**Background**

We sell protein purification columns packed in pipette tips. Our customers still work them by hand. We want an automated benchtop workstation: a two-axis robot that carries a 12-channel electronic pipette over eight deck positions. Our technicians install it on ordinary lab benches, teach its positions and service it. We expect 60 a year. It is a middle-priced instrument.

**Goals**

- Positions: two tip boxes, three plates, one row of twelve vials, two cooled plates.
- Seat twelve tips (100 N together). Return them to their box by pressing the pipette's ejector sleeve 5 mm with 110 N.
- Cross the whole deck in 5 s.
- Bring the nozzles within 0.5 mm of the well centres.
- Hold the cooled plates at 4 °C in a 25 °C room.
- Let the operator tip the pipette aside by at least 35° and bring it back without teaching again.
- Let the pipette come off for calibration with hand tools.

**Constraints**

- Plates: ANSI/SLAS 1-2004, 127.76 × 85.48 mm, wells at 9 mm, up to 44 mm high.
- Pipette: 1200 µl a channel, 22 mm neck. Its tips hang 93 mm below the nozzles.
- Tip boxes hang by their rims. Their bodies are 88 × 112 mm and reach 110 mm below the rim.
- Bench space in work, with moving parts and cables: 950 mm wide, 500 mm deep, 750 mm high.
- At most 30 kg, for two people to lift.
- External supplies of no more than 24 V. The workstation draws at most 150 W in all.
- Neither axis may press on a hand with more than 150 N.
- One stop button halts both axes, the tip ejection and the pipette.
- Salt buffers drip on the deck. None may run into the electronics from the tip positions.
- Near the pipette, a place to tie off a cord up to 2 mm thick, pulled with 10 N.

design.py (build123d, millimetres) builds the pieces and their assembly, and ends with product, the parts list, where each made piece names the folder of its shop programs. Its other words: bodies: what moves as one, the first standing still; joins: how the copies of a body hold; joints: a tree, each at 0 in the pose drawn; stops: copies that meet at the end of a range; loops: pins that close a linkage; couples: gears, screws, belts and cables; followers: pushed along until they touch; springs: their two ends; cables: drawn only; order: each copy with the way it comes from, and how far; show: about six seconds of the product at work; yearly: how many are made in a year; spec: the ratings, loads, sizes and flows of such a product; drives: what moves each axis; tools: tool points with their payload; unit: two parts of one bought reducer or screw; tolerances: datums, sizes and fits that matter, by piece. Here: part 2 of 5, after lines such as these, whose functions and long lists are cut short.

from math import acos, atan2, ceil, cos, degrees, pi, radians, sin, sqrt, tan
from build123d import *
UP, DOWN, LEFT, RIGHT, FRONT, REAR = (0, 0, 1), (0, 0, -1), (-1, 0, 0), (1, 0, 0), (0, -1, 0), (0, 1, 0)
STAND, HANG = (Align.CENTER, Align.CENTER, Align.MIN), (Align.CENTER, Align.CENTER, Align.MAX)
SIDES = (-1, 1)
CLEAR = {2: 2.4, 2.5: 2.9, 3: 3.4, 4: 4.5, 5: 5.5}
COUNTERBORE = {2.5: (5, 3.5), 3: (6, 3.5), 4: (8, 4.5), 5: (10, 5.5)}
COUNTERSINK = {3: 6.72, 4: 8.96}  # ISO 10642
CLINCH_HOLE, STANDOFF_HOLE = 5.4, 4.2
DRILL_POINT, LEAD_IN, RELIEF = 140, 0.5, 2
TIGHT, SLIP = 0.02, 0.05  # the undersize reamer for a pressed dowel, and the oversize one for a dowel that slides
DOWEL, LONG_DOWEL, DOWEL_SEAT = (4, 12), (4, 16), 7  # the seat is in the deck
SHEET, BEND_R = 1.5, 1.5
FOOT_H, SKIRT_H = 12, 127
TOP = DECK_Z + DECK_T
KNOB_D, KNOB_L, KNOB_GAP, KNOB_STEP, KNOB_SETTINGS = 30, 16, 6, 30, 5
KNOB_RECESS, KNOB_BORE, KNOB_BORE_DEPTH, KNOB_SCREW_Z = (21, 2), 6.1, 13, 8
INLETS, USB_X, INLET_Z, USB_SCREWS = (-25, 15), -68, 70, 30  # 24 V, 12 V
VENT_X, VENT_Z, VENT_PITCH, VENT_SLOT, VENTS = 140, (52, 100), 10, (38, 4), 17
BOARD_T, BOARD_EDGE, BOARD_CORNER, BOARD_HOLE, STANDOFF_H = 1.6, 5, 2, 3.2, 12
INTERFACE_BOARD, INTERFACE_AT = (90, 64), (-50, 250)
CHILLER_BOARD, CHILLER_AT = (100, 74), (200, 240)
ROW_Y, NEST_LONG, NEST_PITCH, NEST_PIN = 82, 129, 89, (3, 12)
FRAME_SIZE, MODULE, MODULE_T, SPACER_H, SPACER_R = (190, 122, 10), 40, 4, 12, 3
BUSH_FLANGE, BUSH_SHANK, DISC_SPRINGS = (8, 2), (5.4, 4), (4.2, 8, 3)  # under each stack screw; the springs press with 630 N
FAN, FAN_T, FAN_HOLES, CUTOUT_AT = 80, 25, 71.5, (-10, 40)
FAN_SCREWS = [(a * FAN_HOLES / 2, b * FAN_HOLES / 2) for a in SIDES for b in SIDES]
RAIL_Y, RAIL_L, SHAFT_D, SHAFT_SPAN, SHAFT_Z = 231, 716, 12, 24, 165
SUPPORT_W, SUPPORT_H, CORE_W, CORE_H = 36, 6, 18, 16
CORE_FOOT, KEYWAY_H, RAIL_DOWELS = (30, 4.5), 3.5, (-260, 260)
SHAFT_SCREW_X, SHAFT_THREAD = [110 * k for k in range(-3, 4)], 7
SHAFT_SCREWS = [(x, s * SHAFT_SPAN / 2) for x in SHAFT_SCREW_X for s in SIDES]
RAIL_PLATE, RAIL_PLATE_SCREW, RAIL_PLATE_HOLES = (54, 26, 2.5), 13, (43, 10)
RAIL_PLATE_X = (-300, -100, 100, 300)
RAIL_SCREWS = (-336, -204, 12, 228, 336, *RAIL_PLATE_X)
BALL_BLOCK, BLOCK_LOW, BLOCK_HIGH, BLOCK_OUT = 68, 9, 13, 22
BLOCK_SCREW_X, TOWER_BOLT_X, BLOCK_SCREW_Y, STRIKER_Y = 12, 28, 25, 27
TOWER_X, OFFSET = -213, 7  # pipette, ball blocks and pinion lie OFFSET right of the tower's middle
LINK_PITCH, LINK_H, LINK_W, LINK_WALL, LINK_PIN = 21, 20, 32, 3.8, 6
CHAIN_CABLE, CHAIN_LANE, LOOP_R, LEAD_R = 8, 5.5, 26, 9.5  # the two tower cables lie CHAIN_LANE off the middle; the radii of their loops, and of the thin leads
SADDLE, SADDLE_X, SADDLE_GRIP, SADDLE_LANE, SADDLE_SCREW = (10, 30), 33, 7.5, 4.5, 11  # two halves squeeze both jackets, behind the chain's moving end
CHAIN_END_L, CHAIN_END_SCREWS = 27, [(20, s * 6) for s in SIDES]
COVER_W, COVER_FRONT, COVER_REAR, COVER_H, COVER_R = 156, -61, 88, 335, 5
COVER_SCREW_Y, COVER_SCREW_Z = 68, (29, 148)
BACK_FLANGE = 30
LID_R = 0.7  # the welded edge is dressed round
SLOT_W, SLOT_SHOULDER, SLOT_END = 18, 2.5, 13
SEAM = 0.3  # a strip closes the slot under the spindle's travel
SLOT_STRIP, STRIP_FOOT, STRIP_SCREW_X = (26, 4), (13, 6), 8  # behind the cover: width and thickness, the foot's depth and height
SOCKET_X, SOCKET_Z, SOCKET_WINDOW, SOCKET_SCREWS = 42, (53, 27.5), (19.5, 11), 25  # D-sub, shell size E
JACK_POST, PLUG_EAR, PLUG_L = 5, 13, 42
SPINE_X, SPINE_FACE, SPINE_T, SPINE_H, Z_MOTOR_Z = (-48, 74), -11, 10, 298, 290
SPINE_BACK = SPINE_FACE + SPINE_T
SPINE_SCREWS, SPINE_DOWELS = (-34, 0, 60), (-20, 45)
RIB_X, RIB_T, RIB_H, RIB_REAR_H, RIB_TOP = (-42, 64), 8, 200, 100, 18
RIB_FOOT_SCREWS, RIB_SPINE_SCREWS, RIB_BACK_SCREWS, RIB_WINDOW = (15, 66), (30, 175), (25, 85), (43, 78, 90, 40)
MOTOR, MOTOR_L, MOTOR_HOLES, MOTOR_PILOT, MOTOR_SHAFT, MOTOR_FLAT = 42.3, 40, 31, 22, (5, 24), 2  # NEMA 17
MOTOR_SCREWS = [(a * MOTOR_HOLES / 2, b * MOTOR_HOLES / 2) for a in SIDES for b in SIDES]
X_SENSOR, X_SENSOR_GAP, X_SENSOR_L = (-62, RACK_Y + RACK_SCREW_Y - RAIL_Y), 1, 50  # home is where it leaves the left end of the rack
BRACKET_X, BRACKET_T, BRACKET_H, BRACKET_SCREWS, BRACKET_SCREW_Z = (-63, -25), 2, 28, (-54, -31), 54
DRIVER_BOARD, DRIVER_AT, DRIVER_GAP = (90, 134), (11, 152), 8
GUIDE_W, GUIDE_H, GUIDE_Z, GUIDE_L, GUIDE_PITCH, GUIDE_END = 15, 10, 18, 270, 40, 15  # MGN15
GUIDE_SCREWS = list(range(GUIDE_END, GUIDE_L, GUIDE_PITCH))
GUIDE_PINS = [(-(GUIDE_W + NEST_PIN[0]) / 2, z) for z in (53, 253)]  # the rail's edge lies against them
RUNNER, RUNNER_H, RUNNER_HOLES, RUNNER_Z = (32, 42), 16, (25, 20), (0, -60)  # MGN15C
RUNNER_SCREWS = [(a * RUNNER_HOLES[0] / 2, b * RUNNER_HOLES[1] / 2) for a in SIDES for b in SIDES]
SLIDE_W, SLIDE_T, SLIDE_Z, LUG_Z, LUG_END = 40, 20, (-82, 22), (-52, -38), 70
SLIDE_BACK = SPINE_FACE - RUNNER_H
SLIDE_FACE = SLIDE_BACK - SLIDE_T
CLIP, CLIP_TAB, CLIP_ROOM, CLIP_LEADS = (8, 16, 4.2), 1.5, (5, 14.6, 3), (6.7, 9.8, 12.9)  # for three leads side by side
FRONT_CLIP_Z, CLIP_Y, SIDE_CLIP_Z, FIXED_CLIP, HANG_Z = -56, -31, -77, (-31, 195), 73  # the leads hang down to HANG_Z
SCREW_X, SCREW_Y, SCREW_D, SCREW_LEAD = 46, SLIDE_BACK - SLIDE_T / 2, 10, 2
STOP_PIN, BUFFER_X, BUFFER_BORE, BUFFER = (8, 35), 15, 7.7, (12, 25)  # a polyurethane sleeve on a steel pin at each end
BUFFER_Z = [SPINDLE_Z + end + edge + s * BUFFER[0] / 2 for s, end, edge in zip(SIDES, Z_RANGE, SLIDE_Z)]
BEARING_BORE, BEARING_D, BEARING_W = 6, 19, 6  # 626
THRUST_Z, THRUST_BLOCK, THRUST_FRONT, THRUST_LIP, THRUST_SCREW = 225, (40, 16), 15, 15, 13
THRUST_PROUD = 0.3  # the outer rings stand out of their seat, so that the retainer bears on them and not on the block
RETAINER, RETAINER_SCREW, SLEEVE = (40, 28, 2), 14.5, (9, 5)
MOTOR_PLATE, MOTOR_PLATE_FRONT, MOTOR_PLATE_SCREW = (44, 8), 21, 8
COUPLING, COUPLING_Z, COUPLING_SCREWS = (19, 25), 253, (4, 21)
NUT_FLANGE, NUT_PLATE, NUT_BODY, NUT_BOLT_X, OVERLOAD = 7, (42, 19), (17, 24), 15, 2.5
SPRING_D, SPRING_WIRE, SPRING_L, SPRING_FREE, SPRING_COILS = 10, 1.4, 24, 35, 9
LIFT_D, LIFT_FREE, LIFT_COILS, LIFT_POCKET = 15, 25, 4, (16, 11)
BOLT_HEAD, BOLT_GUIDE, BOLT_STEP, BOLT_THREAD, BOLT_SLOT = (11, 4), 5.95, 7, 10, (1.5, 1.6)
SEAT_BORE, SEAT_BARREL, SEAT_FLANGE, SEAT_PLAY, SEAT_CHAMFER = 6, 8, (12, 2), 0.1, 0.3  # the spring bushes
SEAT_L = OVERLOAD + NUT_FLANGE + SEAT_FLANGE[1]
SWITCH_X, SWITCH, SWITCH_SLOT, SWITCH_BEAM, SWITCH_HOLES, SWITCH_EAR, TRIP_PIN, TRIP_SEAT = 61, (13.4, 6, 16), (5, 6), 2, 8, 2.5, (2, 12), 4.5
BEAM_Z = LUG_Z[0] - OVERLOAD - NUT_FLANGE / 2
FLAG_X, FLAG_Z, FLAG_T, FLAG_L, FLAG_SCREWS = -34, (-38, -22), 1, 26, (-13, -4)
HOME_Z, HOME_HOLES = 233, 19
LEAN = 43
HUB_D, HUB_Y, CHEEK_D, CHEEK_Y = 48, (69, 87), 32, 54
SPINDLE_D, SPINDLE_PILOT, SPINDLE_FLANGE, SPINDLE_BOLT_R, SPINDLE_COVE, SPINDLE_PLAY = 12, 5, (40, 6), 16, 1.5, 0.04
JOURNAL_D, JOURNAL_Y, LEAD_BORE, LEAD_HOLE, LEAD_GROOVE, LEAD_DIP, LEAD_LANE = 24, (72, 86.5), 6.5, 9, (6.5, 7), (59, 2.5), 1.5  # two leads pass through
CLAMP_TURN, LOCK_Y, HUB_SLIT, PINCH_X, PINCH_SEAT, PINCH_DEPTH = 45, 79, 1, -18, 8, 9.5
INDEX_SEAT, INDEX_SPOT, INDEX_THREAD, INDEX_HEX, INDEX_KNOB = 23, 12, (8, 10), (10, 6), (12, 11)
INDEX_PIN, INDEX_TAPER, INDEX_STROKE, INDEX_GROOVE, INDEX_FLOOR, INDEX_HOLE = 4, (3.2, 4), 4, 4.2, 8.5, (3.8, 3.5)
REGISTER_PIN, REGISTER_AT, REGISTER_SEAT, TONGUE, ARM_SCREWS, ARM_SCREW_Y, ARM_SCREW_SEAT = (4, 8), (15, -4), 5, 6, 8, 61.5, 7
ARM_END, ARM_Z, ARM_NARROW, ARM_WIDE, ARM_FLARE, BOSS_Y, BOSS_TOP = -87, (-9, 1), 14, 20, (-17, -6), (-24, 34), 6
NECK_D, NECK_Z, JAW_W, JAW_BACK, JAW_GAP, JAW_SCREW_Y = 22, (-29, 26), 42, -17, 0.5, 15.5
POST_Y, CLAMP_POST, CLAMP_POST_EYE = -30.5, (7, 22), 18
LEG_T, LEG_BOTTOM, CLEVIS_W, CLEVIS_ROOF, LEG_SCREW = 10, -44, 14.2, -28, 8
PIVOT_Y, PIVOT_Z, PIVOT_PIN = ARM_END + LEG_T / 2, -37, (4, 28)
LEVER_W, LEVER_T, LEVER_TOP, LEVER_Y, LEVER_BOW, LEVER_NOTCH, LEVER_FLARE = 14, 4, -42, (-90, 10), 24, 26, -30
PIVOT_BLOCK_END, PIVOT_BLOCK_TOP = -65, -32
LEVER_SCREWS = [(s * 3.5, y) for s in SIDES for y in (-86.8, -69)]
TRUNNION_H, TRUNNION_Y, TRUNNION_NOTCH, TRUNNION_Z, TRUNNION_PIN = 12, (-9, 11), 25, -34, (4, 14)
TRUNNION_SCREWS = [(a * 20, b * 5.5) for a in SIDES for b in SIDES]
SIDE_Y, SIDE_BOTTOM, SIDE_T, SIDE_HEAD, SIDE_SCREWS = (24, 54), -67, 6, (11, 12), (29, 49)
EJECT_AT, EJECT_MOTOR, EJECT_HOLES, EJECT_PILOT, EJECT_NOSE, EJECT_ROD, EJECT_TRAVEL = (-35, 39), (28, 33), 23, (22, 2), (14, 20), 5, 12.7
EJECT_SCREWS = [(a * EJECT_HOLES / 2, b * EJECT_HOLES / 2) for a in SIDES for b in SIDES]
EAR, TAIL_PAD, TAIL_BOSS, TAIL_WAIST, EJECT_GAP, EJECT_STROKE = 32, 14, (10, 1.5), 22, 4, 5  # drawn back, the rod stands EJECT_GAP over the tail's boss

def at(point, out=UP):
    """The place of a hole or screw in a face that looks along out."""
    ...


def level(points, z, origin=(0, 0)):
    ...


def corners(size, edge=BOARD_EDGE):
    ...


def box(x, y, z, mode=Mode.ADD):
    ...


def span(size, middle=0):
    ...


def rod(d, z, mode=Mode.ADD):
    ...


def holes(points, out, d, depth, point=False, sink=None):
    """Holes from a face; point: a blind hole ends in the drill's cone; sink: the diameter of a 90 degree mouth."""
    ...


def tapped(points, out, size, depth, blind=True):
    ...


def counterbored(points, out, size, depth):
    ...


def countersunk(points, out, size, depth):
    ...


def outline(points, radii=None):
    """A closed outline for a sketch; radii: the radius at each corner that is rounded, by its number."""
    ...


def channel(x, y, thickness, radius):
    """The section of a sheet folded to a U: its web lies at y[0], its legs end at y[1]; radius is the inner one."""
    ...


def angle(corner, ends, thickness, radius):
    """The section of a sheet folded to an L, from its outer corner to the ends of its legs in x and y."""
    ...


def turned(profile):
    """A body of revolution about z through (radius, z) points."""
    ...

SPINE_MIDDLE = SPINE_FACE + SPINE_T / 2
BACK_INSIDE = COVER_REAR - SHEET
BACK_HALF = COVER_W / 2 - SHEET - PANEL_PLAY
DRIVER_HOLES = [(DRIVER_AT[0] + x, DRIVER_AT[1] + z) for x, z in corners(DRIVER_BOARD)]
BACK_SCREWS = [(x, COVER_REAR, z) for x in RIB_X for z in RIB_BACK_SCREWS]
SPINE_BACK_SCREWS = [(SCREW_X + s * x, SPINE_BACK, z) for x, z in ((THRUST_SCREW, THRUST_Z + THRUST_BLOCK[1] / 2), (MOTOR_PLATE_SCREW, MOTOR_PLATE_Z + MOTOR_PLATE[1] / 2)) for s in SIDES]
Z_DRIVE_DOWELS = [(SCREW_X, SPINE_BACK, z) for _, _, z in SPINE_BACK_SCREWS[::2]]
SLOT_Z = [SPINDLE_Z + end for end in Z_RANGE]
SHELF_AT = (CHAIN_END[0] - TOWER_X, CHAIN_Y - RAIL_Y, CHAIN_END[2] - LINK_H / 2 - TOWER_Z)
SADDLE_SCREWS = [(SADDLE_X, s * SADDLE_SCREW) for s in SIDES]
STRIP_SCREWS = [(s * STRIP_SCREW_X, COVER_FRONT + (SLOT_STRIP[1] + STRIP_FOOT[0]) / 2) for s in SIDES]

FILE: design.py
def make_spine():
    front = lambda points: [(x, SPINE_FACE, z) for x, z in points]
    with BuildPart() as spine:
        box(SPINE_X, (SPINE_FACE, SPINE_BACK), (0, SPINE_H))
        tapped(front([(0, GUIDE_Z + z) for z in GUIDE_SCREWS] + [(FLAG_X + s * HOME_HOLES / 2, HOME_Z) for s in SIDES] + DRIVER_HOLES + [FIXED_CLIP]), FRONT, 3, SPINE_T, blind=False)
        holes(front([(BUFFER_X, z) for z in BUFFER_Z]), FRONT, STOP_PIN[0] - TIGHT, SPINE_T)
        counterbored(front([(x, z) for x in RIB_X for z in RIB_SPINE_SCREWS]), FRONT, 4, SPINE_T)
        holes(SPINE_BACK_SCREWS, REAR, CLEAR[4], SPINE_T)
        holes(Z_DRIVE_DOWELS + [(x, SPINE_BACK, z) for x, z in GUIDE_PINS], REAR, NEST_PIN[0] - TIGHT, SPINE_T)
        tapped([(x, SPINE_MIDDLE, 0) for x in SPINE_SCREWS], DOWN, 5, 13)
        holes([(x, SPINE_MIDDLE, 0) for x in SPINE_DOWELS], DOWN, NEST_PIN[0] + SLIP, 8, point=True, sink=3.65)
    return spine.part


def make_rib():
    y, z, high, wide = RIB_WINDOW
    with BuildPart() as rib:
        with BuildSketch(Plane.YZ):
            add(outline([(SPINE_BACK, 0), (BACK_INSIDE, 0), (BACK_INSIDE, RIB_REAR_H), (SPINE_BACK + RIB_TOP, RIB_H), (SPINE_BACK, RIB_H)], {2: 5, 3: 5}))
            with Locations((y - 3, z - 8)):
                SlotOverall(high, wide, rotation=90, mode=Mode.SUBTRACT)
        extrude(amount=RIB_T / 2, both=True)
        tapped([(0, y, 0) for y in RIB_FOOT_SCREWS], DOWN, 4, 12)
        tapped([(0, SPINE_BACK, z) for z in RIB_SPINE_SCREWS], FRONT, 4, 12)
        tapped([(0, BACK_INSIDE, z) for z in RIB_BACK_SCREWS], REAR, 4, 10)
    return rib.part


def make_tower_cover():
    """Its slot is open at the foot, so that it lifts off over the spindle with the head in place."""
    with BuildPart() as cover:
        with BuildSketch():
            add(channel(span(COVER_W), (COVER_FRONT, COVER_REAR), SHEET, COVER_R - SHEET))
        extrude(amount=COVER_H)
        with BuildSketch(Plane.XZ.offset(-COVER_FRONT)):
            top = SLOT_Z[1] + SLOT_SHOULDER
            add(outline([(-SLOT_W / 2, 0), (SLOT_W / 2, 0), (SLOT_W / 2, top), (-SLOT_W / 2, top)], {2: 0.8, 3: 0.8}))
            with Locations((0, SLOT_Z[1] + 0.5)):
                Circle(SLOT_END / 2)
        extrude(amount=-SHEET, mode=Mode.SUBTRACT)
        for s in SIDES:
            holes([(s * COVER_W / 2, COVER_SCREW_Y, z) for z in COVER_SCREW_Z], (s, 0, 0), CLEAR[4] + 0.5, SHEET)
    return cover.part


def make_slot_strip():
    """It stands on the tower's foot, flush in the cover's slot; its lips back the cover's edges."""
    (wide, thick), (deep, high), top = SLOT_STRIP, STRIP_FOOT, SLOT_Z[0] - SLOT_SHOULDER
    with BuildPart() as strip:
        box(span(SLOT_W - 2 * SEAM), (COVER_FRONT, COVER_FRONT + thick), (0, top))
        box(span(wide), (COVER_FRONT + SHEET + SEAM, COVER_FRONT + thick), (0, top))
        box(span(wide), (COVER_FRONT + thick, COVER_FRONT + deep), (0, high))
        holes([(0, COVER_FRONT, SLOT_Z[0] - 0.5)], FRONT, SLOT_END, thick)
        holes(level(STRIP_SCREWS, high), UP, CLEAR[3], high)
    return strip.part


def make_tower_lid():
    half = COVER_W / 2
    with BuildPart() as lid:
        with BuildSketch():
            add(outline([(-half, COVER_FRONT), (half, COVER_FRONT), (half, COVER_REAR), (-half, COVER_REAR)], {0: COVER_R, 1: COVER_R, 2: 1, 3: 1}))
        extrude(amount=SHEET)
        fillet(lid.edges().group_by(Axis.Z)[-1], LID_R)
    return lid.part


def make_tower_back():
    with BuildPart() as back:
        with BuildSketch():
            add(channel((-BACK_HALF, BACK_HALF), (COVER_REAR, COVER_REAR - BACK_FLANGE), SHEET, BEND_R))
        extrude(amount=COVER_H - 2)
        with BuildSketch(Plane.XZ.offset(-COVER_REAR)):
            with Locations(*[(SOCKET_X, z) for z in SOCKET_Z]):
                RectangleRounded(*SOCKET_WINDOW, 2)
            with Locations((0, 110), (0, 300)), GridLocations(VENT_PITCH, 0, 7, 1):  # air for the motors and drivers
                SlotOverall(*VENT_SLOT, rotation=90)
        extrude(amount=SHEET, mode=Mode.SUBTRACT)
        holes(BACK_SCREWS, REAR, CLEAR[4] + 0.5, SHEET)
        holes([(SOCKET_X + s * SOCKET_SCREWS / 2, COVER_REAR, z) for s in SIDES for z in SOCKET_Z], REAR, 3.2, SHEET)
        holes([(x, COVER_REAR, BRACKET_SCREW_Z) for x in BRACKET_SCREWS], REAR, CLINCH_HOLE, SHEET)
        for s in SIDES:
            holes([(s * BACK_HALF, COVER_SCREW_Y, z) for z in COVER_SCREW_Z], (s, 0, 0), CLINCH_HOLE, SHEET)
    return back.part


def make_chain_bracket():
    x, y, top = SHELF_AT
    with BuildPart() as bracket:
        with BuildSketch(Plane.YZ.offset(BRACKET_X[0])):
            add(angle((COVER_REAR, top - BRACKET_T), (y + LINK_W / 2, top + BRACKET_H), BRACKET_T, BRACKET_T))
        extrude(amount=BRACKET_X[1] - BRACKET_X[0])
        holes([(x, COVER_REAR, BRACKET_SCREW_Z) for x in BRACKET_SCREWS], FRONT, CLEAR[4], BRACKET_T)
        holes(level(CHAIN_END_SCREWS + SADDLE_SCREWS, top, (x, y)), UP, CLEAR[3], BRACKET_T)
    return bracket.part


def make_cable_saddle():
    """One half; z = 0 is the face that meets the other."""
    with BuildPart() as saddle:
        Box(*SADDLE, LINK_H / 2, align=STAND)
        holes([(SADDLE[0] / 2, s * SADDLE_LANE, 0) for s in SIDES], RIGHT, SADDLE_GRIP, SADDLE[0])
        holes([(0, y, 0) for _, y in SADDLE_SCREWS], DOWN, CLEAR[3], LINK_H / 2)
    return saddle.part


# ---------------------------------------------------------------- Z axis
def make_bearing_block():
    (wide, high), back = THRUST_BLOCK, SPINE_FACE - SCREW_Y
    with BuildPart() as block:
        with BuildSketch(Plane.XY.offset(THRUST_PROUD)):
            add(outline([(-wide / 2, -THRUST_FRONT), (wide / 2, -THRUST_FRONT), (wide / 2, back), (-wide / 2, back)], {0: 3, 1: 3}))
        extrude(amount=high - THRUST_PROUD)
        holes([(0, 0, THRUST_PROUD)], DOWN, BEARING_D, 2 * BEARING_W - THRUST_PROUD, sink=BEARING_D + 2 * LEAD_IN)
        holes([(0, 0, 0)], DOWN, THRUST_LIP, high)
        tapped([(s * RETAINER_SCREW, 0, THRUST_PROUD) for s in SIDES], DOWN, 3, 8)
        tapped([(s * THRUST_SCREW, back, high / 2) for s in SIDES], REAR, 4, 11.5)
        holes([(0, back, high / 2)], REAR, NEST_PIN[0] + SLIP, 8, point=True, sink=3.65)
    return block.part


def make_bearing_retainer():
    with BuildPart() as retainer:
        with BuildSketch():
            RectangleRounded(*RETAINER[:2], 3)
            Circle(THRUST_LIP / 2, mode=Mode.SUBTRACT)
            with GridLocations(2 * RETAINER_SCREW, 0, 2, 1):
                Circle(CLEAR[3] / 2, mode=Mode.SUBTRACT)
        extrude(amount=-RETAINER[2])
    return retainer.part


def make_bearing_sleeve():
    with BuildPart() as sleeve:
        rod(SLEEVE[0], (0, SLEEVE[1]))
        rod(BEARING_BORE + 0.1, (0, SLEEVE[1]), Mode.SUBTRACT)
    return sleeve.part


def make_motor_plate():
    (wide, high), back = MOTOR_PLATE, SPINE_FACE - SCREW_Y
    with BuildPart() as plate:
        with BuildSketch():
            add(outline([(-wide / 2, -MOTOR_PLATE_FRONT), (wide / 2, -MOTOR_PLATE_FRONT), (wide / 2, back), (-wide / 2, back)], {0: 3, 1: 3}))
        extrude(amount=high)
        holes([(0, 0, high)], UP, MOTOR_PILOT + 0.1, high, sink=MOTOR_PILOT + 0.1 + 2 * LEAD_IN)
        holes(level(MOTOR_SCREWS, high), UP, CLEAR[3], high)
        tapped([(s * MOTOR_PLATE_SCREW, back, high / 2) for s in SIDES], REAR, 4, 11.5)
        holes([(0, back, high / 2)], REAR, NEST_PIN[0] + SLIP, 8, point=True, sink=3.65)
    return plate.part


SLIDE_SCREWS = [(x, SLIDE_FACE, z + dz) for z in RUNNER_Z for x, dz in RUNNER_SCREWS]
FLAG_HOLES = [(x, SLIDE_FACE, sum(FLAG_Z) / 2) for x in FLAG_SCREWS]
SWITCH_SCREWS = [(SWITCH_X + s * SWITCH_HOLES / 2, SLIDE_FACE, BEAM_Z - SWITCH_BEAM + SWITCH[2] - SWITCH_EAR) for s in SIDES]
SPINDLE_SCREWS, SPINDLE_DOWEL = [(0, SPINDLE_BOLT_R), (SPINDLE_BOLT_R, 0), (0, -SPINDLE_BOLT_R)], (-SPINDLE_BOLT_R, 0)


def make_z_slide():
    half, (low, high), (under, over) = SLIDE_W / 2, SLIDE_Z, LUG_Z
    with BuildPart() as slide:
        with BuildSketch(Plane.XZ.offset(-SLIDE_BACK)):
            add(outline([(-half, low), (half, low), (half, under), (LUG_END, under), (LUG_END, over), (half, over), (half, high), (-half, high)], {2: 4.2, 5: 4.2}))
        extrude(amount=SLIDE_T)
        holes([(0, SLIDE_FACE, 0)], FRONT, SPINDLE_D, SLIDE_T, sink=SPINDLE_D + 2 * LEAD_IN)
        box((-half, 0), (SLIDE_BACK - LEAD_GROOVE[1], SLIDE_BACK), span(LEAD_GROOVE[0]), Mode.SUBTRACT)  # the way out for the head's leads
        tapped([(x, SLIDE_FACE, z) for x, z in SPINDLE_SCREWS], FRONT, 4, 11.5)
        holes([(SPINDLE_DOWEL[0], SLIDE_FACE, SPINDLE_DOWEL[1])], FRONT, NEST_PIN[0] - TIGHT, 8, point=True)
        counterbored(SLIDE_SCREWS, FRONT, 3, SLIDE_T)
        tapped(FLAG_HOLES, FRONT, 3, 7)
        tapped(SWITCH_SCREWS, FRONT, 2, 5)
        tapped([(0, SLIDE_FACE, FRONT_CLIP_Z)], FRONT, 3, 6)
        tapped([(-half, CLIP_Y, SIDE_CLIP_Z)], LEFT, 3, 6)
        holes([(SCREW_X, SCREW_Y, under)], DOWN, SCREW_D + 1, over - under)
        holes([(SCREW_X, SCREW_Y, under)], DOWN, *LIFT_POCKET)
        tapped([(SCREW_X + s * NUT_BOLT_X, SCREW_Y, under) for s in SIDES], DOWN, 5, over - under, blind=False)
    return slide.part


def make_spring_bolt():
    """The spring bush slides on its upper shank, and stops on the step."""
    step, seat = -SEAT_L - OVERLOAD, -SEAT_L - SPRING_L
    with BuildPart() as bolt:
        rod(5, (RELIEF, BOLT_THREAD))
        chamfer(bolt.edges().sort_by(Axis.Z)[-1], LEAD_IN)
        rod(3.9, (0, RELIEF))
        rod(BOLT_GUIDE, (step, 0))
        rod(BOLT_STEP, (seat, step))
        rod(BOLT_HEAD[0], (seat - BOLT_HEAD[1], seat))
        box(span(BOLT_HEAD[0]), span(BOLT_SLOT[0]), (seat - BOLT_HEAD[1], seat - BOLT_HEAD[1] + BOLT_SLOT[1]), Mode.SUBTRACT)
    return bolt.part


def make_spring_bush():
    """Its barrel passes through the nut and butts on the lug, at z = 0; the nut lies on its flange."""
    with BuildPart() as bush:
        rod(SEAT_BARREL - SEAT_PLAY, (-SEAT_L, 0))
        chamfer(bush.edges().sort_by(Axis.Z)[-1], SEAT_CHAMFER)
        rod(SEAT_FLANGE[0], (-SEAT_L, SEAT_FLANGE[1] - SEAT_L))
        rod(SEAT_BORE, (-SEAT_L, 0), Mode.SUBTRACT)
    return bush.part


def make_flag():
    with BuildPart() as flag:
        with BuildSketch(Plane.XY.offset(FLAG_Z[0])):
            add(angle((FLAG_X - FLAG_T / 2, SLIDE_FACE - FLAG_T), (1, SLIDE_FACE + FLAG_L), FLAG_T, FLAG_T))
        extrude(amount=FLAG_Z[1] - FLAG_Z[0])
        holes(FLAG_HOLES, REAR, CLEAR[3], FLAG_T)
    return flag.part


SPINDLE_SHOULDER = RAIL_Y + SLIDE_FACE - ROW_Y  # in the head's y
SPINDLE_L, SPINDLE_NECK, INDEX_Z = [SPINDLE_SHOULDER - y for y in (*JOURNAL_Y, LOCK_Y)]
INDEX_TURNS = (CLAMP_TURN, CLAMP_TURN + LEAN)  # from the top, to the left: upright, leaning


def make_spindle():
    """Along z from the face of its flange; y is up. A pilot centres it in the slide, and a dowel clocks it."""
    (flange, thick), journal, pilot, neck, bore = SPINDLE_FLANGE, (JOURNAL_D - SPINDLE_PLAY) / 2, (SPINDLE_D - SPINDLE_PLAY) / 2, SPINDLE_D / 2, LEAD_BORE / 2
    with BuildPart() as spindle:
        with BuildSketch(Plane.XZ):
            add(outline([(bore, -SPINDLE_PILOT), (pilot, -SPINDLE_PILOT), (pilot, 0), (flange / 2, 0), (flange / 2, thick), (neck, thick), (neck, SPINDLE_NECK), (journal, SPINDLE_NECK),
                         (journal, SPINDLE_L), (bore, SPINDLE_L)], {5: SPINDLE_COVE, 6: SPINDLE_COVE}))
        revolve(axis=Axis.Z)
        ends = spindle.edges().filter_by(GeomType.CIRCLE).group_by(Axis.Z)
        chamfer(ends[0] + ends[-1], LEAD_IN)
        holes(level(SPINDLE_SCREWS, 0), DOWN, CLEAR[4], thick)
        holes(level([SPINDLE_DOWEL], 0), DOWN, NEST_PIN[0] + SLIP, thick, sink=3.65)
        for turn, onward in zip(INDEX_TURNS, SIDES):  # from each hole, the groove runs on toward the other
            floor = Plane(Rot(0, 0, turn) * Plane((0, INDEX_FLOOR, INDEX_Z), RIGHT, REAR).location)
            with BuildSketch(floor):
                SlotCenterPoint((onward * journal / 2, 0), (0, 0), INDEX_GROOVE)
            extrude(amount=journal, mode=Mode.SUBTRACT)
            holes([floor.origin], floor.z_dir, *INDEX_HOLE, point=True)
    return spindle.part


# ---------------------------------------------------------------- hub and clamp
HUB_BORE_END = JOURNAL_Y[0] - 0.2
HUB_CLAMP = Rot(0, -CLAMP_TURN, 0)  # its z is the plunger's axis, and the slit lies toward its -x
ARM_MIDDLE = (ARM_Z[0] + BOSS_TOP) / 2
LEVER_UNDER = LEVER_TOP - LEVER_T
SIDE_SCREW_X = ARM_WIDE - SIDE_HEAD[0] / 2


def make_hub():
    with BuildPart() as hub:
        with BuildSketch(Plane.XZ.offset(-HUB_Y[0])):
            Circle(HUB_D / 2)
        extrude(amount=HUB_Y[0] - HUB_Y[1])
        chamfer(hub.edges().filter_by(GeomType.CIRCLE), LEAD_IN)
        with BuildSketch(Plane.XZ.offset(-HUB_Y[0])):  # the cheek that the arm hangs under
            Circle(CHEEK_D / 2)
            with Locations((0, ARM_Z[1])):
                Rectangle(CHEEK_D, CHEEK_D, align=(Align.CENTER, Align.MAX), mode=Mode.SUBTRACT)
        extrude(amount=HUB_Y[0] - CHEEK_Y)
        holes([(0, HUB_Y[1], 0)], REAR, JOURNAL_D, HUB_Y[1] - HUB_BORE_END, sink=JOURNAL_D + 2 * LEAD_IN)
        holes([(0, CHEEK_Y, 0)], FRONT, LEAD_HOLE, HUB_BORE_END - CHEEK_Y, sink=LEAD_HOLE + 2 * LEAD_IN)  # the leads lie between cheek and arm
        holes([(REGISTER_AT[0], HUB_Y[0], REGISTER_AT[1])], FRONT, REGISTER_PIN[0] - TIGHT, REGISTER_SEAT + 1, point=True)
        for d, depth in ((CLEAR[4], CHEEK_D / 2), (COUNTERBORE[4][0], CHEEK_D / 2 - ARM_SCREW_SEAT)):
            holes([(s * ARM_SCREWS, ARM_SCREW_Y, CHEEK_D / 2) for s in SIDES], UP, d, depth)
        with Locations(HUB_CLAMP):
            box((-HUB_D / 2, 0), HUB_Y, span(HUB_SLIT), Mode.SUBTRACT)
            holes([(PINCH_X, LOCK_Y, HUB_D / 2)], UP, COUNTERBORE[5][0], HUB_D / 2 - PINCH_SEAT)
            holes([(PINCH_X, LOCK_Y, PINCH_SEAT)], UP, CLEAR[5], PINCH_SEAT)
            tapped([(PINCH_X, LOCK_Y, 0)], UP, 5, PINCH_DEPTH)
            holes([(0, LOCK_Y, HUB_D / 2)], UP, INDEX_SPOT, HUB_D / 2 - INDEX_SEAT)
            tapped([(0, LOCK_Y, INDEX_SEAT)], UP, INDEX_THREAD[0], INDEX_SEAT, blind=False)
    return hub.part


def make_clamp_arm():
    (under, top), notch, root, (ear, ear_end) = ARM_Z, JAW_W / 2 + 0.3, HUB_Y[0] - 0.2, (EJECT_AT[0] - EAR / 2, EJECT_AT[1] + EAR / 2)
    plan = [(-ARM_NARROW, ARM_END), (ARM_NARROW, ARM_END), (ARM_NARROW, ARM_FLARE[0]), (ARM_WIDE, ARM_FLARE[1]), (ARM_WIDE, CHEEK_Y), (TONGUE, CHEEK_Y), (TONGUE, root),
            (-ARM_WIDE, root), (-ARM_WIDE, ear_end), (ear, ear_end), (ear, notch), (0, notch), (0, -notch), (-ARM_NARROW, -notch)]
    with BuildPart() as arm:
        with BuildSketch(Plane.XY.offset(under)):
            add(outline(plan, {2: 6, 5: 2.7, 8: 2.7, 9: 3, 10: 3, 11: 2.7, 12: 2.7}))
            Circle(NECK_D / 2, mode=Mode.SUBTRACT)
        extrude(amount=BOSS_TOP - under)
        for x, y in ((span(2 * ARM_WIDE), (ARM_END, BOSS_Y[0])), (span(2 * ARM_WIDE), (BOSS_Y[1], root)), ((ear, -ARM_WIDE), (notch, root))):
            box(x, y, (top, BOSS_TOP), Mode.SUBTRACT)
        with BuildSketch(Plane.XY.offset(top)):  # under the cheek, the leads dip to the spindle's bore
            SlotCenterPoint((-OFFSET, root), (-OFFSET, LEAD_DIP[0]), LEAD_GROOVE[0])
        extrude(amount=-LEAD_DIP[1], mode=Mode.SUBTRACT)
        holes([(*EJECT_AT, top)], UP, EJECT_PILOT[0] + 0.1, top - under, sink=EJECT_PILOT[0] + 0.1 + 2 * LEAD_IN)
        counterbored(level(EJECT_SCREWS, under, EJECT_AT), DOWN, 2.5, top - under)
        tapped([(-OFFSET + s * ARM_SCREWS, ARM_SCREW_Y, top) for s in SIDES], UP, 4, top - under, blind=False)
        holes([(s * SIDE_SCREW_X, SIDE_SCREWS[0], BOSS_TOP) for s in SIDES], UP, COUNTERBORE[3][0], BOSS_TOP - top)
        counterbored([(s * LEG_SCREW, PIVOT_Y, top) for s in SIDES] + [(s * SIDE_SCREW_X, y, top) for s in SIDES for y in SIDE_SCREWS], UP, 3, top - under)
        tapped([(0, POST_Y, top)], UP, 4, top - under, blind=False)
        tapped([(0, s * JAW_SCREW_Y, ARM_MIDDLE) for s in SIDES], LEFT, 4, 9)
    return arm.part

def make_clamp_half():
    with BuildPart() as jaw:
        with BuildSketch(Plane.XY.offset(ARM_Z[0])):
            with Locations(((JAW_BACK - JAW_GAP) / 2, 0)):
                RectangleRounded(-JAW_BACK - JAW_GAP, JAW_W, 2.5)
            Circle(NECK_D / 2, mode=Mode.SUBTRACT)
        extrude(amount=BOSS_TOP - ARM_Z[0])
        holes([(JAW_BACK, s * JAW_SCREW_Y, ARM_MIDDLE) for s in SIDES], LEFT, CLEAR[4], -JAW_BACK)
    return jaw.part


def make_clamp_post():
    d, high = CLAMP_POST
    with BuildPart() as post:
        rod(d, (0, high))
        chamfer(post.edges().sort_by(Axis.Z)[-1], LEAD_IN)
        rod(3, (-RELIEF, 0))
        rod(4, (ARM_Z[0] - ARM_Z[1], -RELIEF))
        chamfer(post.edges().sort_by(Axis.Z)[0], LEAD_IN)
        holes([(d / 2, 0, CLAMP_POST_EYE)], RIGHT, 2.5, d)
    return post.part


def make_lever_clevis():
    with BuildPart() as leg:
        with BuildSketch(Plane.XZ.offset(-ARM_END)):
            a, b = ARM_NARROW, CLEVIS_W / 2
            add(outline([(-a, ARM_Z[0]), (-a, LEG_BOTTOM), (-b, LEG_BOTTOM), (-b, CLEVIS_ROOF), (b, CLEVIS_ROOF), (b, LEG_BOTTOM), (a, LEG_BOTTOM), (a, ARM_Z[0])], {3: 2.2, 4: 2.2}))
        extrude(amount=-LEG_T)
        holes([(ARM_NARROW, PIVOT_Y, PIVOT_Z)], RIGHT, PIVOT_PIN[0] - TIGHT, 2 * ARM_NARROW)
        tapped([(s * LEG_SCREW, PIVOT_Y, ARM_Z[0]) for s in SIDES], UP, 3, 7)
    return leg.part


def make_pivot_block():
    with BuildPart() as block:
        box(span(LEVER_W), (LEVER_Y[0], PIVOT_BLOCK_END), (LEVER_TOP, PIVOT_BLOCK_TOP))
        box(span(8), (PIVOT_Y + 1, PIVOT_Y + LEG_T / 2), (PIVOT_BLOCK_TOP, CLEVIS_ROOF))  # the heel, the lever's upper stop
        holes([(LEVER_W / 2, PIVOT_Y, PIVOT_Z)], RIGHT, PIVOT_PIN[0] + SLIP, LEVER_W, sink=PIVOT_PIN[0] + 0.65)
        tapped(level(LEVER_SCREWS, LEVER_TOP), DOWN, 2.5, PIVOT_BLOCK_TOP - LEVER_TOP, blind=False)
    return block.part


def make_eject_lever():
    """Its fork lies under the legs of the trunnion block."""
    half, (start, end) = LEVER_W / 2, LEVER_Y
    side = [(half, start), (half, LEVER_FLARE), (LEVER_BOW, TRUNNION_Y[0]), (LEVER_BOW, end)]
    with BuildPart() as lever:
        with BuildSketch(Plane.XY.offset(LEVER_UNDER)):
            add(outline(side + [(-x, y) for x, y in reversed(side)], {1: 8, 6: 8}))
            SlotCenterPoint((0, end), (0, 0), LEVER_NOTCH, mode=Mode.SUBTRACT)
            with Locations(*LEVER_SCREWS, *TRUNNION_SCREWS):
                Circle(CLEAR[2.5] / 2, mode=Mode.SUBTRACT)
        extrude(amount=LEVER_T)
    return lever.part


def make_trunnion_block():
    """A yoke: a pin in each leg bears on the pipette's ejector sleeve, and its tail reaches round the left side plate to the eject motor."""
    half, (front, rear), (left, right), (near, far) = LEVER_W / 2, TRUNNION_Y, span(TAIL_PAD, EJECT_AT[0]), span(TAIL_PAD, EJECT_AT[1])
    tail = [(-ARM_WIDE - 2, TAIL_WAIST), (right, far), (left, far), (left, near), (-LEVER_BOW, rear - 4)]
    plan = [(LEVER_BOW, front), (LEVER_BOW, rear), (half, TAIL_WAIST), *tail, (-LEVER_BOW, front)]
    with BuildPart() as block:
        with BuildSketch(Plane.XY.offset(LEVER_TOP)):
            add(outline(plan, {2: 8, 3: 4.5, 4: 3, 5: 3, 6: 8, 7: 8}))
            SlotCenterPoint((0, front), (0, 0), TRUNNION_NOTCH, mode=Mode.SUBTRACT)
        extrude(amount=TRUNNION_H)
        with Locations((*EJECT_AT, LEVER_TOP + TRUNNION_H)):  # the boss under the eject motor's rod
            Cylinder(TAIL_BOSS[0] / 2, TAIL_BOSS[1], align=STAND)
        holes([(LEVER_BOW, 0, TRUNNION_Z)], RIGHT, TRUNNION_PIN[0] - TIGHT, 2 * LEVER_BOW)
        tapped(level(TRUNNION_SCREWS, LEVER_TOP), DOWN, 2.5, 6)
    return block.part


def make_side_plate():
    """A pair keeps the pipette's housing from turning; y = 0 is its middle."""
    top, inner, (wide, high), long = ARM_Z[0], ARM_WIDE - SIDE_T, SIDE_HEAD, SIDE_Y[1] - SIDE_Y[0]
    with BuildPart() as plate:
        with BuildSketch(Plane.XZ):
            add(outline([(ARM_WIDE, top), (ARM_WIDE - wide, top), (ARM_WIDE - wide, top - high), (inner, top - high - 8), (inner, SIDE_BOTTOM), (ARM_WIDE - 2, SIDE_BOTTOM), (ARM_WIDE, SIDE_BOTTOM + 3)], {3: 8}))
        extrude(amount=long / 2, both=True)
        tapped([(SIDE_SCREW_X, y - sum(SIDE_Y) / 2, top) for y in SIDE_SCREWS], UP, 3, 7)
    return plate.part


# ---------------------------------------------------------------- boards
def bare_board(size):
    with BuildPart() as board:
        with BuildSketch():
            RectangleRounded(*size, BOARD_CORNER)
            with Locations(*corners(size)):
                Circle(BOARD_HOLE / 2, mode=Mode.SUBTRACT)
        extrude(amount=BOARD_T)
    return board.part


def make_interface_board():
    return bare_board(INTERFACE_BOARD)


def make_chiller_board():
    return bare_board(CHILLER_BOARD)


def make_driver_board():
    return bare_board(DRIVER_BOARD)


# ---------------------------------------------------------------- standard parts
def hexagon(across, z, mode=Mode.ADD):
    with BuildSketch(Plane.XY.offset(z[0]), mode=Mode.PRIVATE) as section:
        RegularPolygon(across / 2, 6, major_radius=False)
    extrude(section.sketch, z[1] - z[0], mode=mode)


def shank(d, length):
    return [(0, -length), (0.39 * d, -length), (d / 2, 0.12 * d - length)]


def make_cap_screw(d, length):
    head, key = {2: (3.8, 1.5), 2.5: (4.5, 2), 3: (5.5, 2.5), 4: (7, 3), 5: (8.5, 4)}[d]
    with BuildPart() as screw:
        add(turned([*shank(d, length), (d / 2, 0), (head / 2, 0), (head / 2, 0.9 * d), (head / 2 - 0.09 * d, d), (0, d)]))
        hexagon(key, (0.45 * d, d), Mode.SUBTRACT)
    return screw.part


def make_button_screw(d, length):
    head, high, key = {2.5: (4.7, 1.3, 1.5), 3: (5.7, 1.65, 2), 4: (7.6, 2.2, 2.5), 5: (9.5, 2.75, 3)}[d]
    with BuildPart() as screw:
        with BuildSketch(Plane.XZ):
            with BuildLine():
                Polyline((0.2 * head, high), (0, high), *shank(d, length), (d / 2, 0), (head / 2, 0), (head / 2, 0.15 * high))
                ThreePointArc((head / 2, 0.15 * high), (0.385 * head, 0.66 * high), (0.2 * head, high))
            make_face()
        revolve(axis=Axis.Z)
        hexagon(key, (0.4 * high, high), Mode.SUBTRACT)
    return screw.part


def make_sunk_screw(d, length):
    head = COUNTERSINK[d]
    with BuildPart() as screw:
        add(turned([*shank(d, length), (d / 2, (d - head) / 2), (head / 2, 0), (0, 0)]))
        hexagon({3: 2, 4: 2.5}[d], (-0.44 * d, 0), Mode.SUBTRACT)
    return screw.part


def make_set_screw(d, length):
    with BuildPart() as screw:
        add(turned([*shank(d, length), (d / 2, 0), (0, 0)]))
        hexagon(d / 2, (-0.52 * d, 0), Mode.SUBTRACT)
    return screw.part


def make_dowel(d, length):
    with BuildPart() as dowel:
        rod(d, (0, length))
        chamfer(dowel.edges().filter_by(GeomType.CIRCLE), d / 10)
    return dowel.part


def make_ring(bore, outside, high):
    with BuildPart() as ring:
        rod(outside, (0, high))
        rod(bore, (0, high), Mode.SUBTRACT)
    return ring.part


def make_nut(d, across, high):
    with BuildPart() as nut:
        hexagon(across, (0, high))
        rod(d, (0, high), Mode.SUBTRACT)
    return nut.part


def make_lock_nut(d):
    across, body, high = {3: (5.5, 2.4, 4), 6: (10, 5.2, 7)}[d]
    with BuildPart() as nut:
        hexagon(across, (0, body))
        rod(0.94 * across, (body, high))
        rod(d, (0, high), Mode.SUBTRACT)
    return nut.part


def make_clinch_nut():
    with BuildPart() as nut:
        rod(7.9, (0, 2))
        rod(CLINCH_HOLE, (-0.9, 0))
        rod(4, (-0.9, 2), Mode.SUBTRACT)
    return nut.part


def make_board_spacer():
    with BuildPart() as spacer:
        hexagon(5.5, (0, DRIVER_GAP))
        rod(3, (-6, 0))
        rod(3, (1.5, DRIVER_GAP), Mode.SUBTRACT)
    return spacer.part


def make_rubber_foot():
    with BuildPart() as foot:
        Cone(10, 12, FOOT_H, align=HANG)
        rod(4.2, (-FOOT_H, 0), Mode.SUBTRACT)
        rod(9, (-FOOT_H, -5), Mode.SUBTRACT)
    return foot.part


def make_stack_bush():
    with BuildPart() as bush:
        rod(BUSH_FLANGE[0], (0, BUSH_FLANGE[1]))
        rod(BUSH_SHANK[0], (-BUSH_SHANK[1], 0))
        rod(4.1, (-BUSH_SHANK[1], BUSH_FLANGE[1]), Mode.SUBTRACT)
    return bush.part


def make_clip():
    """Its screw is at the origin, and the leads run along x."""
    wide, long, high = CLIP
    with BuildPart() as clip:
        box(span(wide), span(wide), (0, CLIP_TAB))
        box(span(wide), (wide / 2, long), (0, high))
        box(span(wide), CLIP_ROOM[:2], (0, CLIP_ROOM[2]), Mode.SUBTRACT)
        rod(3.2, (0, CLIP_TAB), Mode.SUBTRACT)
    return clip.part


def make_rocker():
    with BuildPart() as switch:
        box(span(21), span(15), (0, 2))
        box(span(19), span(12.7), (-11, 0))
        box(span(7.8), span(4.8), (-17.1, -11))
        with BuildSketch(Plane.XZ):
            add(outline([(-8.3, 2), (8.3, 2), (8.3, 5.1), (-8.3, 3.1)]))
        extrude(amount=5, both=True)
    return switch.part


def make_lamp():
    with BuildPart() as lamp:
        add(turned([(0, -16), (4, -16), (4, 0), (4.8, 0), (4.8, 1), (3.8, 2.4), (3, 2.4), (3, 1.5), (0, 1.5)]))
        with Locations((0, 0, 1.5)):
            Sphere(2.6)
    return lamp.part


def make_stop_switch():
    with BuildPart() as switch:
        rod(26, (0, 2))
        rod(16, (-14, 8))
        rod(15, (-34, -14))
        rod(8.1, (-6, 8), Mode.SUBTRACT)
    return switch.part


def make_stop_button():
    with BuildPart() as button:
        with BuildSketch(Plane.XZ):
            with BuildLine():
                Polyline((0, 18), (0, -3), (4, -3), (4, 11), (8.2, 11), (8.2, 5), (14, 5), (14, 7), (13, 10), (15, 12), (15, 14))
                ThreePointArc((15, 14), (14.3, 15.6), (12.7, 16.4))
                RadiusArc((12.7, 16.4), (0, 18), -52)
            make_face()
        revolve(axis=Axis.Z)
    return button.part


def make_selector_switch():
    with BuildPart() as switch:
        rod(26, (-SHEET - 12, -SHEET))
        rod(10, (-SHEET, 7))
        rod(6.05, (-12, 7), Mode.SUBTRACT)
        rod(12, (-10, -7), Mode.SUBTRACT)
    return switch.part


def make_selector_shaft():
    with BuildPart() as shaft:
        rod(6, (-11, KNOB_GAP + KNOB_BORE_DEPTH - 1))
        rod(11.8, (-9.95, -7.05))
        box((-3, -2), span(6), (9, KNOB_GAP + KNOB_BORE_DEPTH), Mode.SUBTRACT)
    return shaft.part


def make_gland():
    """Drawn tight on its cable."""
    with BuildPart() as gland:
        add(turned([(0, -10), (8, -10), (8, 5), (9.5, 5), (9.5, 16), (7, 21), (0, 21)]))
        hexagon(20, (0, 4))
        rod(CHAIN_CABLE, (-10, 21), Mode.SUBTRACT)
    return gland.part


def make_inlet(pin):
    with BuildPart() as inlet:
        rod(15, (0, 2))
        rod(12, (-10, 0))
        rod(10, (-18, -10))
        rod(6, (-9, 2), Mode.SUBTRACT)
        rod(pin, (-9, 0))
    return inlet.part


def make_usb_socket():
    with BuildPart() as socket:
        box(span(USB_SCREWS + 8), span(13), (-7, 0))
        box(span(17), span(15), (-26, -7))
        box(span(8.5), span(7.8), (-9, 0), Mode.SUBTRACT)
        holes([(s * USB_SCREWS / 2, 0, 0) for s in SIDES], UP, 3, 7)
    return socket.part


def make_tower_socket():
    with BuildPart() as socket:
        box(span(31), span(12.5), (-4, 0))
        box(span(18), span(10), (-11, 6))
        holes([(s * SOCKET_SCREWS / 2, 0, 0) for s in SIDES], UP, 3, 4)
    return socket.part


def make_jack_post():
    with BuildPart() as post:
        hexagon(4.8, (0, JACK_POST))
        rod(3, (-6, 0))
        rod(3, (0.4, JACK_POST), Mode.SUBTRACT)
    return post.part


def make_cable_plug():
    with BuildPart() as plug:
        with BuildSketch(Plane.XZ):
            add(outline([(-15.5, 0), (15.5, 0), (15.5, PLUG_L - 8), (8, PLUG_L), (-8, PLUG_L), (-15.5, PLUG_L - 8)]))
        extrude(amount=7, both=True)
        box(span(18.1), span(10.1), (0, 4.6), Mode.SUBTRACT)
        holes([(s * SOCKET_SCREWS / 2, 0, PLUG_L) for s in SIDES], UP, 3.2, PLUG_L)
        for s in SIDES:
            box((s * 9.4, s * 16), span(6.2), (PLUG_EAR, PLUG_L), Mode.SUBTRACT)
            box((s * 9.6, s * 16), span(14), (0, JACK_POST), Mode.SUBTRACT)
    return plug.part


def make_module():
    with BuildPart() as module:
        Box(MODULE, MODULE, MODULE_T, align=STAND)
    return module.part


def make_fan():
    with BuildPart() as fan:
        with BuildSketch():
            RectangleRounded(FAN, FAN, 4)
            Circle(FAN / 2 - 2, mode=Mode.SUBTRACT)
            with Locations(*FAN_SCREWS):
                Circle(CLEAR[4] / 2, mode=Mode.SUBTRACT)
        extrude(amount=-FAN_T)
        rod(32, (2 - FAN_T, 0))
        with PolarLocations(26.5, 4, start_angle=45):
            box(span(25), span(4), (-2.5, 0))
        with PolarLocations(25.5, 7), Locations(Location((0, 0, -FAN_T / 2 - 1), (45, 0, 0))):
            Box(21, 20, 1.2)
    return fan.part


def make_probe():
    with BuildPart() as probe:
        rod(3, (-8, 10))
    return probe.part


def make_cutout():
    with BuildPart() as cutout:
        box(span(10), (-3.5, 3.5), (0, 1.3))
        box(span(10), (3.5, 13), (0, 4.4))
        rod(3.6, (0, 1.3), Mode.SUBTRACT)
    return cutout.part


def make_rail_core():
    top = CORE_H
    with BuildPart() as core:
        with BuildSketch(Plane.YZ):
            Rectangle(CORE_W, CORE_H, align=(Align.CENTER, Align.MIN))
            Rectangle(*CORE_FOOT, align=(Align.CENTER, Align.MIN))
            Rectangle(DOWEL[0] + SLIP, KEYWAY_H, align=(Align.CENTER, Align.MIN), mode=Mode.SUBTRACT)
            with Locations(*[(s * SHAFT_SPAN / 2, SHAFT_Z - TOP - SUPPORT_H) for s in SIDES]):
                Circle(SHAFT_D / 2, mode=Mode.SUBTRACT)
        extrude(amount=RAIL_L / 2, both=True)
        holes(level(SHAFT_SCREWS, 0), DOWN, CLEAR[4], CORE_H / 2)
        holes([(x, 0, top) for x in RAIL_SCREWS], UP, CLEAR[5], CORE_H)
        holes([(x, 0, top) for x in RAIL_SCREWS], UP, 9.5, COUNTERBORE[5][1])
        holes([(x + s * RAIL_PLATE_SCREW, 0, top) for x in RAIL_PLATE_X for s in SIDES], UP, 3, 8)
    return core.part


def make_rail_shaft():
    with BuildPart() as shaft:
        rod(SHAFT_D, span(RAIL_L))
        chamfer(shaft.edges().filter_by(GeomType.CIRCLE), 0.6)
        for s in SIDES:
            holes([(0, 0, s * RAIL_L / 2)], (0, 0, s), 6, 0.4)
        holes([(SHAFT_D / 2, 0, z) for z in SHAFT_SCREW_X], RIGHT, 4, SHAFT_THREAD)
    return shaft.part


BALL_BLOCK_TAPS = [(s * x, SHAFT_SPAN / 2 - BLOCK_SCREW_Y, d) for x, d in ((BLOCK_SCREW_X, 4), (TOWER_BOLT_X, 5)) for s in SIDES]


def make_ball_block():
    """About the front shaft's axis."""
    lip = (SHAFT_SPAN - CORE_FOOT[0]) / 2 - 0.3
    with BuildPart() as block:
        with BuildSketch(Plane.YZ):
            add(outline([(-BLOCK_OUT, -BLOCK_LOW), (lip, -BLOCK_LOW), (lip, 0), (-1.5, 0), (-1.5, BLOCK_HIGH), (-BLOCK_OUT, BLOCK_HIGH)], {0: 1}))
            Circle(SHAFT_D / 2 + 0.02, mode=Mode.SUBTRACT)
        extrude(amount=BALL_BLOCK / 2, both=True)
        for x, y, d in BALL_BLOCK_TAPS:
            holes([(x, y, BLOCK_HIGH)], UP, d, 12)
        holes([(0, SHAFT_SPAN / 2 - STRIKER_Y, -BLOCK_LOW)], DOWN, 5, 12)
    return block.part


def make_motor(long):
    """Its face is z = 0, and the shaft points up."""
    with BuildPart() as motor:
        with BuildSketch() as plan:
            Rectangle(MOTOR, MOTOR)
            chamfer(plan.vertices(), 4)
        extrude(amount=-long)
        rod(MOTOR_PILOT, (0, 2))
        rod(MOTOR_SHAFT[0] + 0.04, (-long, 2), Mode.SUBTRACT)
        rod(26.2, (9 - long, -9), Mode.SUBTRACT)
        holes(level(MOTOR_SCREWS, 0), UP, 3, 6)
    return motor.part


def make_motor_rotor(long):
    with BuildPart() as rotor:
        rod(MOTOR_SHAFT[0], (2 - long, MOTOR_SHAFT[1]))
        rod(26, (9.03 - long, -9.03))
        box((MOTOR_FLAT, 3), span(5), (6, MOTOR_SHAFT[1]), Mode.SUBTRACT)
    return rotor.part


def make_x_sensor():
    with BuildPart() as sensor:
        rod(8, (0, X_SENSOR_L))
        rod(5, (X_SENSOR_L, X_SENSOR_L + 6))
    return sensor.part


def make_guide_rail():
    with BuildPart() as rail:
        box(span(GUIDE_W), (-GUIDE_H, 0), (0, GUIDE_L))
        for s in SIDES:
            box((s * 6.3, s * 8), (-8, -5.5), (0, GUIDE_L), Mode.SUBTRACT)
        holes([(0, -GUIDE_H, z) for z in GUIDE_SCREWS], FRONT, 3.5, GUIDE_H)
        holes([(0, -GUIDE_H, z) for z in GUIDE_SCREWS], FRONT, 6, 4.5)
    return rail.part


def make_guide_carriage():
    with BuildPart() as carriage:
        box(span(RUNNER[0]), (-RUNNER_H, -4), span(RUNNER[1]))
        box(span(GUIDE_W + 0.04), (-GUIDE_H - 0.02, -4), span(RUNNER[1]), Mode.SUBTRACT)
        for s in SIDES:
            box((s * 6.32, s * 8), (-7.98, -5.52), span(RUNNER[1]))
        holes([(x, -RUNNER_H, z) for x, z in RUNNER_SCREWS], FRONT, 3, 5)
    return carriage.part


SLEEVE_TOP = THRUST_Z + 2 * BEARING_W + SLEEVE[1]


def make_lead_screw():
    with BuildPart() as screw:
        rod(BEARING_BORE, (-BEARING_W - 1, SLEEVE_TOP + 9))
        rod(SCREW_D, (0, THRUST_Z))
        rod(MOTOR_SHAFT[0], (SLEEVE_TOP + 9, COUPLING_Z + 11))
        box((MOTOR_FLAT, 3), span(5), (COUPLING_Z, COUPLING_Z + 11), Mode.SUBTRACT)
    return screw.part


def make_lead_nut():
    d, long = NUT_BODY
    with BuildPart() as nut:
        with BuildSketch():
            RectangleRounded(*NUT_PLATE, 3)
            with GridLocations(2 * NUT_BOLT_X, 0, 2, 1):
                Circle(SEAT_BARREL / 2, mode=Mode.SUBTRACT)
        extrude(amount=-NUT_FLANGE)
        rod(d, (-long, -NUT_FLANGE))
        rod(SCREW_D, (-long, 0), Mode.SUBTRACT)
        holes([(SWITCH_X - SCREW_X, -NUT_PLATE[1] / 2, -NUT_FLANGE / 2)], FRONT, TRIP_PIN[0] - 0.04, TRIP_SEAT)
    return nut.part


def make_coupling():
    d, long = COUPLING
    with BuildPart() as coupling:
        rod(d, (0, long))
        for k in range(4):
            with Locations((0, 0, 8.5 + 2.3 * k)):
                add(make_ring(d - 5, d, 1), mode=Mode.SUBTRACT)
        rod(MOTOR_SHAFT[0], (0, long), Mode.SUBTRACT)
        for z in COUPLING_SCREWS:
            holes([(d / 2, 0, z)], RIGHT, 4, d / 2)
    return coupling.part


def make_home_switch():
    """A slotted optical switch; its foot lies on y = 0."""
    with BuildPart() as switch:
        box(span(25.4), (-3, 0), span(7))
        box(span(13), (-17, -3), span(7))
        box(span(5), (-17, -7), span(7), Mode.SUBTRACT)
        holes([(s * HOME_HOLES / 2, -3, 0) for s in SIDES], FRONT, 3.3, 3)
    return switch.part


def make_overload_switch():
    """A slotted optical switch; it lies on y = 0, with its fork down and its beam at z = 0."""
    wide, thick, high = SWITCH
    with BuildPart() as switch:
        box(span(wide), (-thick, 0), (-SWITCH_BEAM, high - SWITCH_BEAM))
        box(span(SWITCH_SLOT[0]), (-thick, 0), (-SWITCH_BEAM, SWITCH_SLOT[1] - SWITCH_BEAM), Mode.SUBTRACT)
        holes([(s * SWITCH_HOLES / 2, 0, high - SWITCH_BEAM - SWITCH_EAR) for s in SIDES], REAR, CLEAR[2], thick)
    return switch.part


INDEX_TIP = INDEX_FLOOR - INDEX_TAPER[1] * (INDEX_HOLE[0] - INDEX_TAPER[0]) / (INDEX_PIN - INDEX_TAPER[0])  # from the hub's axis, with the taper seated
INDEX_COLLAR = (INDEX_SEAT - 7, INDEX_SEAT - 5)


def make_index_plunger():
    (d, long), (across, high) = INDEX_THREAD, INDEX_HEX
    with BuildPart() as body:
        rod(d, (INDEX_SEAT - long, INDEX_SEAT))
        hexagon(across, (INDEX_SEAT, INDEX_SEAT + high))
        rod(INDEX_PIN + 0.04, (INDEX_SEAT - long, INDEX_SEAT + high), Mode.SUBTRACT)
        rod(INDEX_PIN + 1.6, (INDEX_COLLAR[0], INDEX_COLLAR[1] + INDEX_STROKE), Mode.SUBTRACT)
    return body.part


def make_index_pin():
    (tip, taper), (d, high), low = INDEX_TAPER, INDEX_KNOB, INDEX_SEAT + INDEX_HEX[1] + 0.5
    with BuildPart() as pin:
        add(turned([(0, INDEX_TIP), (tip / 2, INDEX_TIP), (INDEX_PIN / 2, INDEX_TIP + taper), (INDEX_PIN / 2, low), (d / 2 - 2, low), (d / 2 - 2, low + high / 2), (d / 2, low + high - 3),
                    (d / 2, low + high), (0, low + high)]))
        rod(INDEX_PIN + 1.5, INDEX_COLLAR)
    return pin.part


EJECT_TIP = LEVER_TOP + TRUNNION_H + TAIL_BOSS[1] + EJECT_GAP - ARM_Z[1]
EJECT_COLLAR = (-3, 0)


def make_eject_motor():
    """Its face is z = 0, and its nose points down."""
    wide, long = EJECT_MOTOR
    with BuildPart() as motor:
        with BuildSketch() as plan:
            Rectangle(wide, wide)
            chamfer(plan.vertices(), 1.5)
        extrude(amount=long)
        rod(EJECT_PILOT[0], (-EJECT_PILOT[1], 0))
        rod(EJECT_NOSE[0], (-EJECT_NOSE[1], 0))
        rod(EJECT_ROD + 0.04, (-EJECT_NOSE[1], long - 3), Mode.SUBTRACT)
        rod(EJECT_ROD + 3.1, (EJECT_COLLAR[0] - EJECT_TRAVEL, EJECT_COLLAR[1]), Mode.SUBTRACT)
        holes(level(EJECT_SCREWS, 0), DOWN, 2.5, 4.5)
    return motor.part


def make_eject_rod():
    with BuildPart() as pusher:
        rod(EJECT_ROD, (EJECT_TIP, EJECT_MOTOR[1] - 4))
        fillet(pusher.edges().sort_by(Axis.Z)[0], 1.5)
        rod(EJECT_ROD + 3, EJECT_COLLAR)
    return pusher.part


def link_recess(x, toward, y):
    """Room in a chain link's wall for its neighbour's cheek, which turns about x and leans toward that side."""
    with Locations(at((x, y[1], 0), REAR)):
        Cylinder(LINK_H / 2 + 0.3, y[1] - y[0], align=HANG, mode=Mode.SUBTRACT)
    box((x, x + toward * (LINK_H / 2 + 0.3)), y, (0, LINK_H), Mode.SUBTRACT)


def link_joint(x, toward, pin):
    """One end of a link: the inner cheeks with their pins, or the outer cheeks with their eyes."""
    outer, inner = LINK_W / 2, LINK_W / 2 - LINK_WALL
    split = (outer + inner) / 2
    for s in SIDES:
        link_recess(x, toward, sorted((s * (split - 0.1), s * outer) if pin else (s * inner, s * (split + 0.1))))
        with Locations(at((x, s * outer, 0), (0, s, 0))):
            Cylinder(LINK_PIN / 2 + (0 if pin else 0.05), LINK_WALL, align=HANG, mode=Mode.ADD if pin else Mode.SUBTRACT)


def make_chain_link():
    """Its eyes lie at the origin and its pins one pitch toward -x; it bends upward."""
    with BuildPart() as link:
        with BuildSketch(Plane.XZ):
            SlotCenterPoint((-LINK_PITCH / 2, 0), (0, 0), LINK_H)
        extrude(amount=LINK_W / 2, both=True)
        box(span(3 * LINK_PITCH), span(LINK_W - 2 * LINK_WALL), span(LINK_H), Mode.SUBTRACT)
        link_joint(0, -1, pin=False)
        link_joint(-LINK_PITCH, 1, pin=True)
        for s, x in ((1, (-16.6, -8)), (-1, (-17, -5))):
            box(x, span(LINK_W - 2 * LINK_WALL), (s * LINK_H / 2, s * (LINK_H / 2 - 1.5)))
    return link.part


def chain_end(pin):
    r = LINK_H / 2
    with BuildPart() as end:
        with BuildSketch(Plane.XZ):
            Circle(r)
            add(outline([(0, -r), (CHAIN_END_L, -r), (CHAIN_END_L, -1), (13, r), (0, r)]))
        extrude(amount=LINK_W / 2, both=True)
        box(span(3 * LINK_PITCH), span(LINK_W - 2 * LINK_WALL), span(LINK_H), Mode.SUBTRACT)
        link_joint(0, 1, pin)
        box((r + 0.5, CHAIN_END_L), span(LINK_W - 2 * LINK_WALL), (-r, 2 - r))
        countersunk(level(CHAIN_END_SCREWS, 2 - r), UP, 3, 2)
        if pin:  # the bow that holds the cables down
            box((13, 16), (LINK_W / 2 - 2, LINK_W / 2), (0, 21))
            with BuildSketch(Plane.YZ.offset(13)):
                add(outline([(LINK_W / 2, 21), (LINK_W / 2, 18.5), (-LINK_W / 2, 7), (-LINK_W / 2, 9.5)]))
            extrude(amount=3)
    return end.part


# ---------------------------------------------------------------- the pipette, bought without a battery, so that it has no power but the tower's; its seals and board are left out
def handle_section(x, z, lean, depth, half, way):
    """Half of the handle's section, from the seam toward its front (1) or back (-1)."""
    turns = [radians(t) for t in range(-90, 91, 18)]
    points = [(way * depth * abs(cos(t)) ** 0.62, half * (1 if t > 0 else -1) * abs(sin(t)) ** 0.62, 0) for t in turns]
    points[0], points[-1] = (0, -half, 0), (0, half, 0)
    rim = Edge.make_spline(points, [(way, 0, 0), (-way, 0, 0)], parameters=list(range(len(points))))
    return Location((x, 0, z), (0, -lean, 0)) * Face(Wire([rim, Edge.make_line(points[-1], points[0])]))
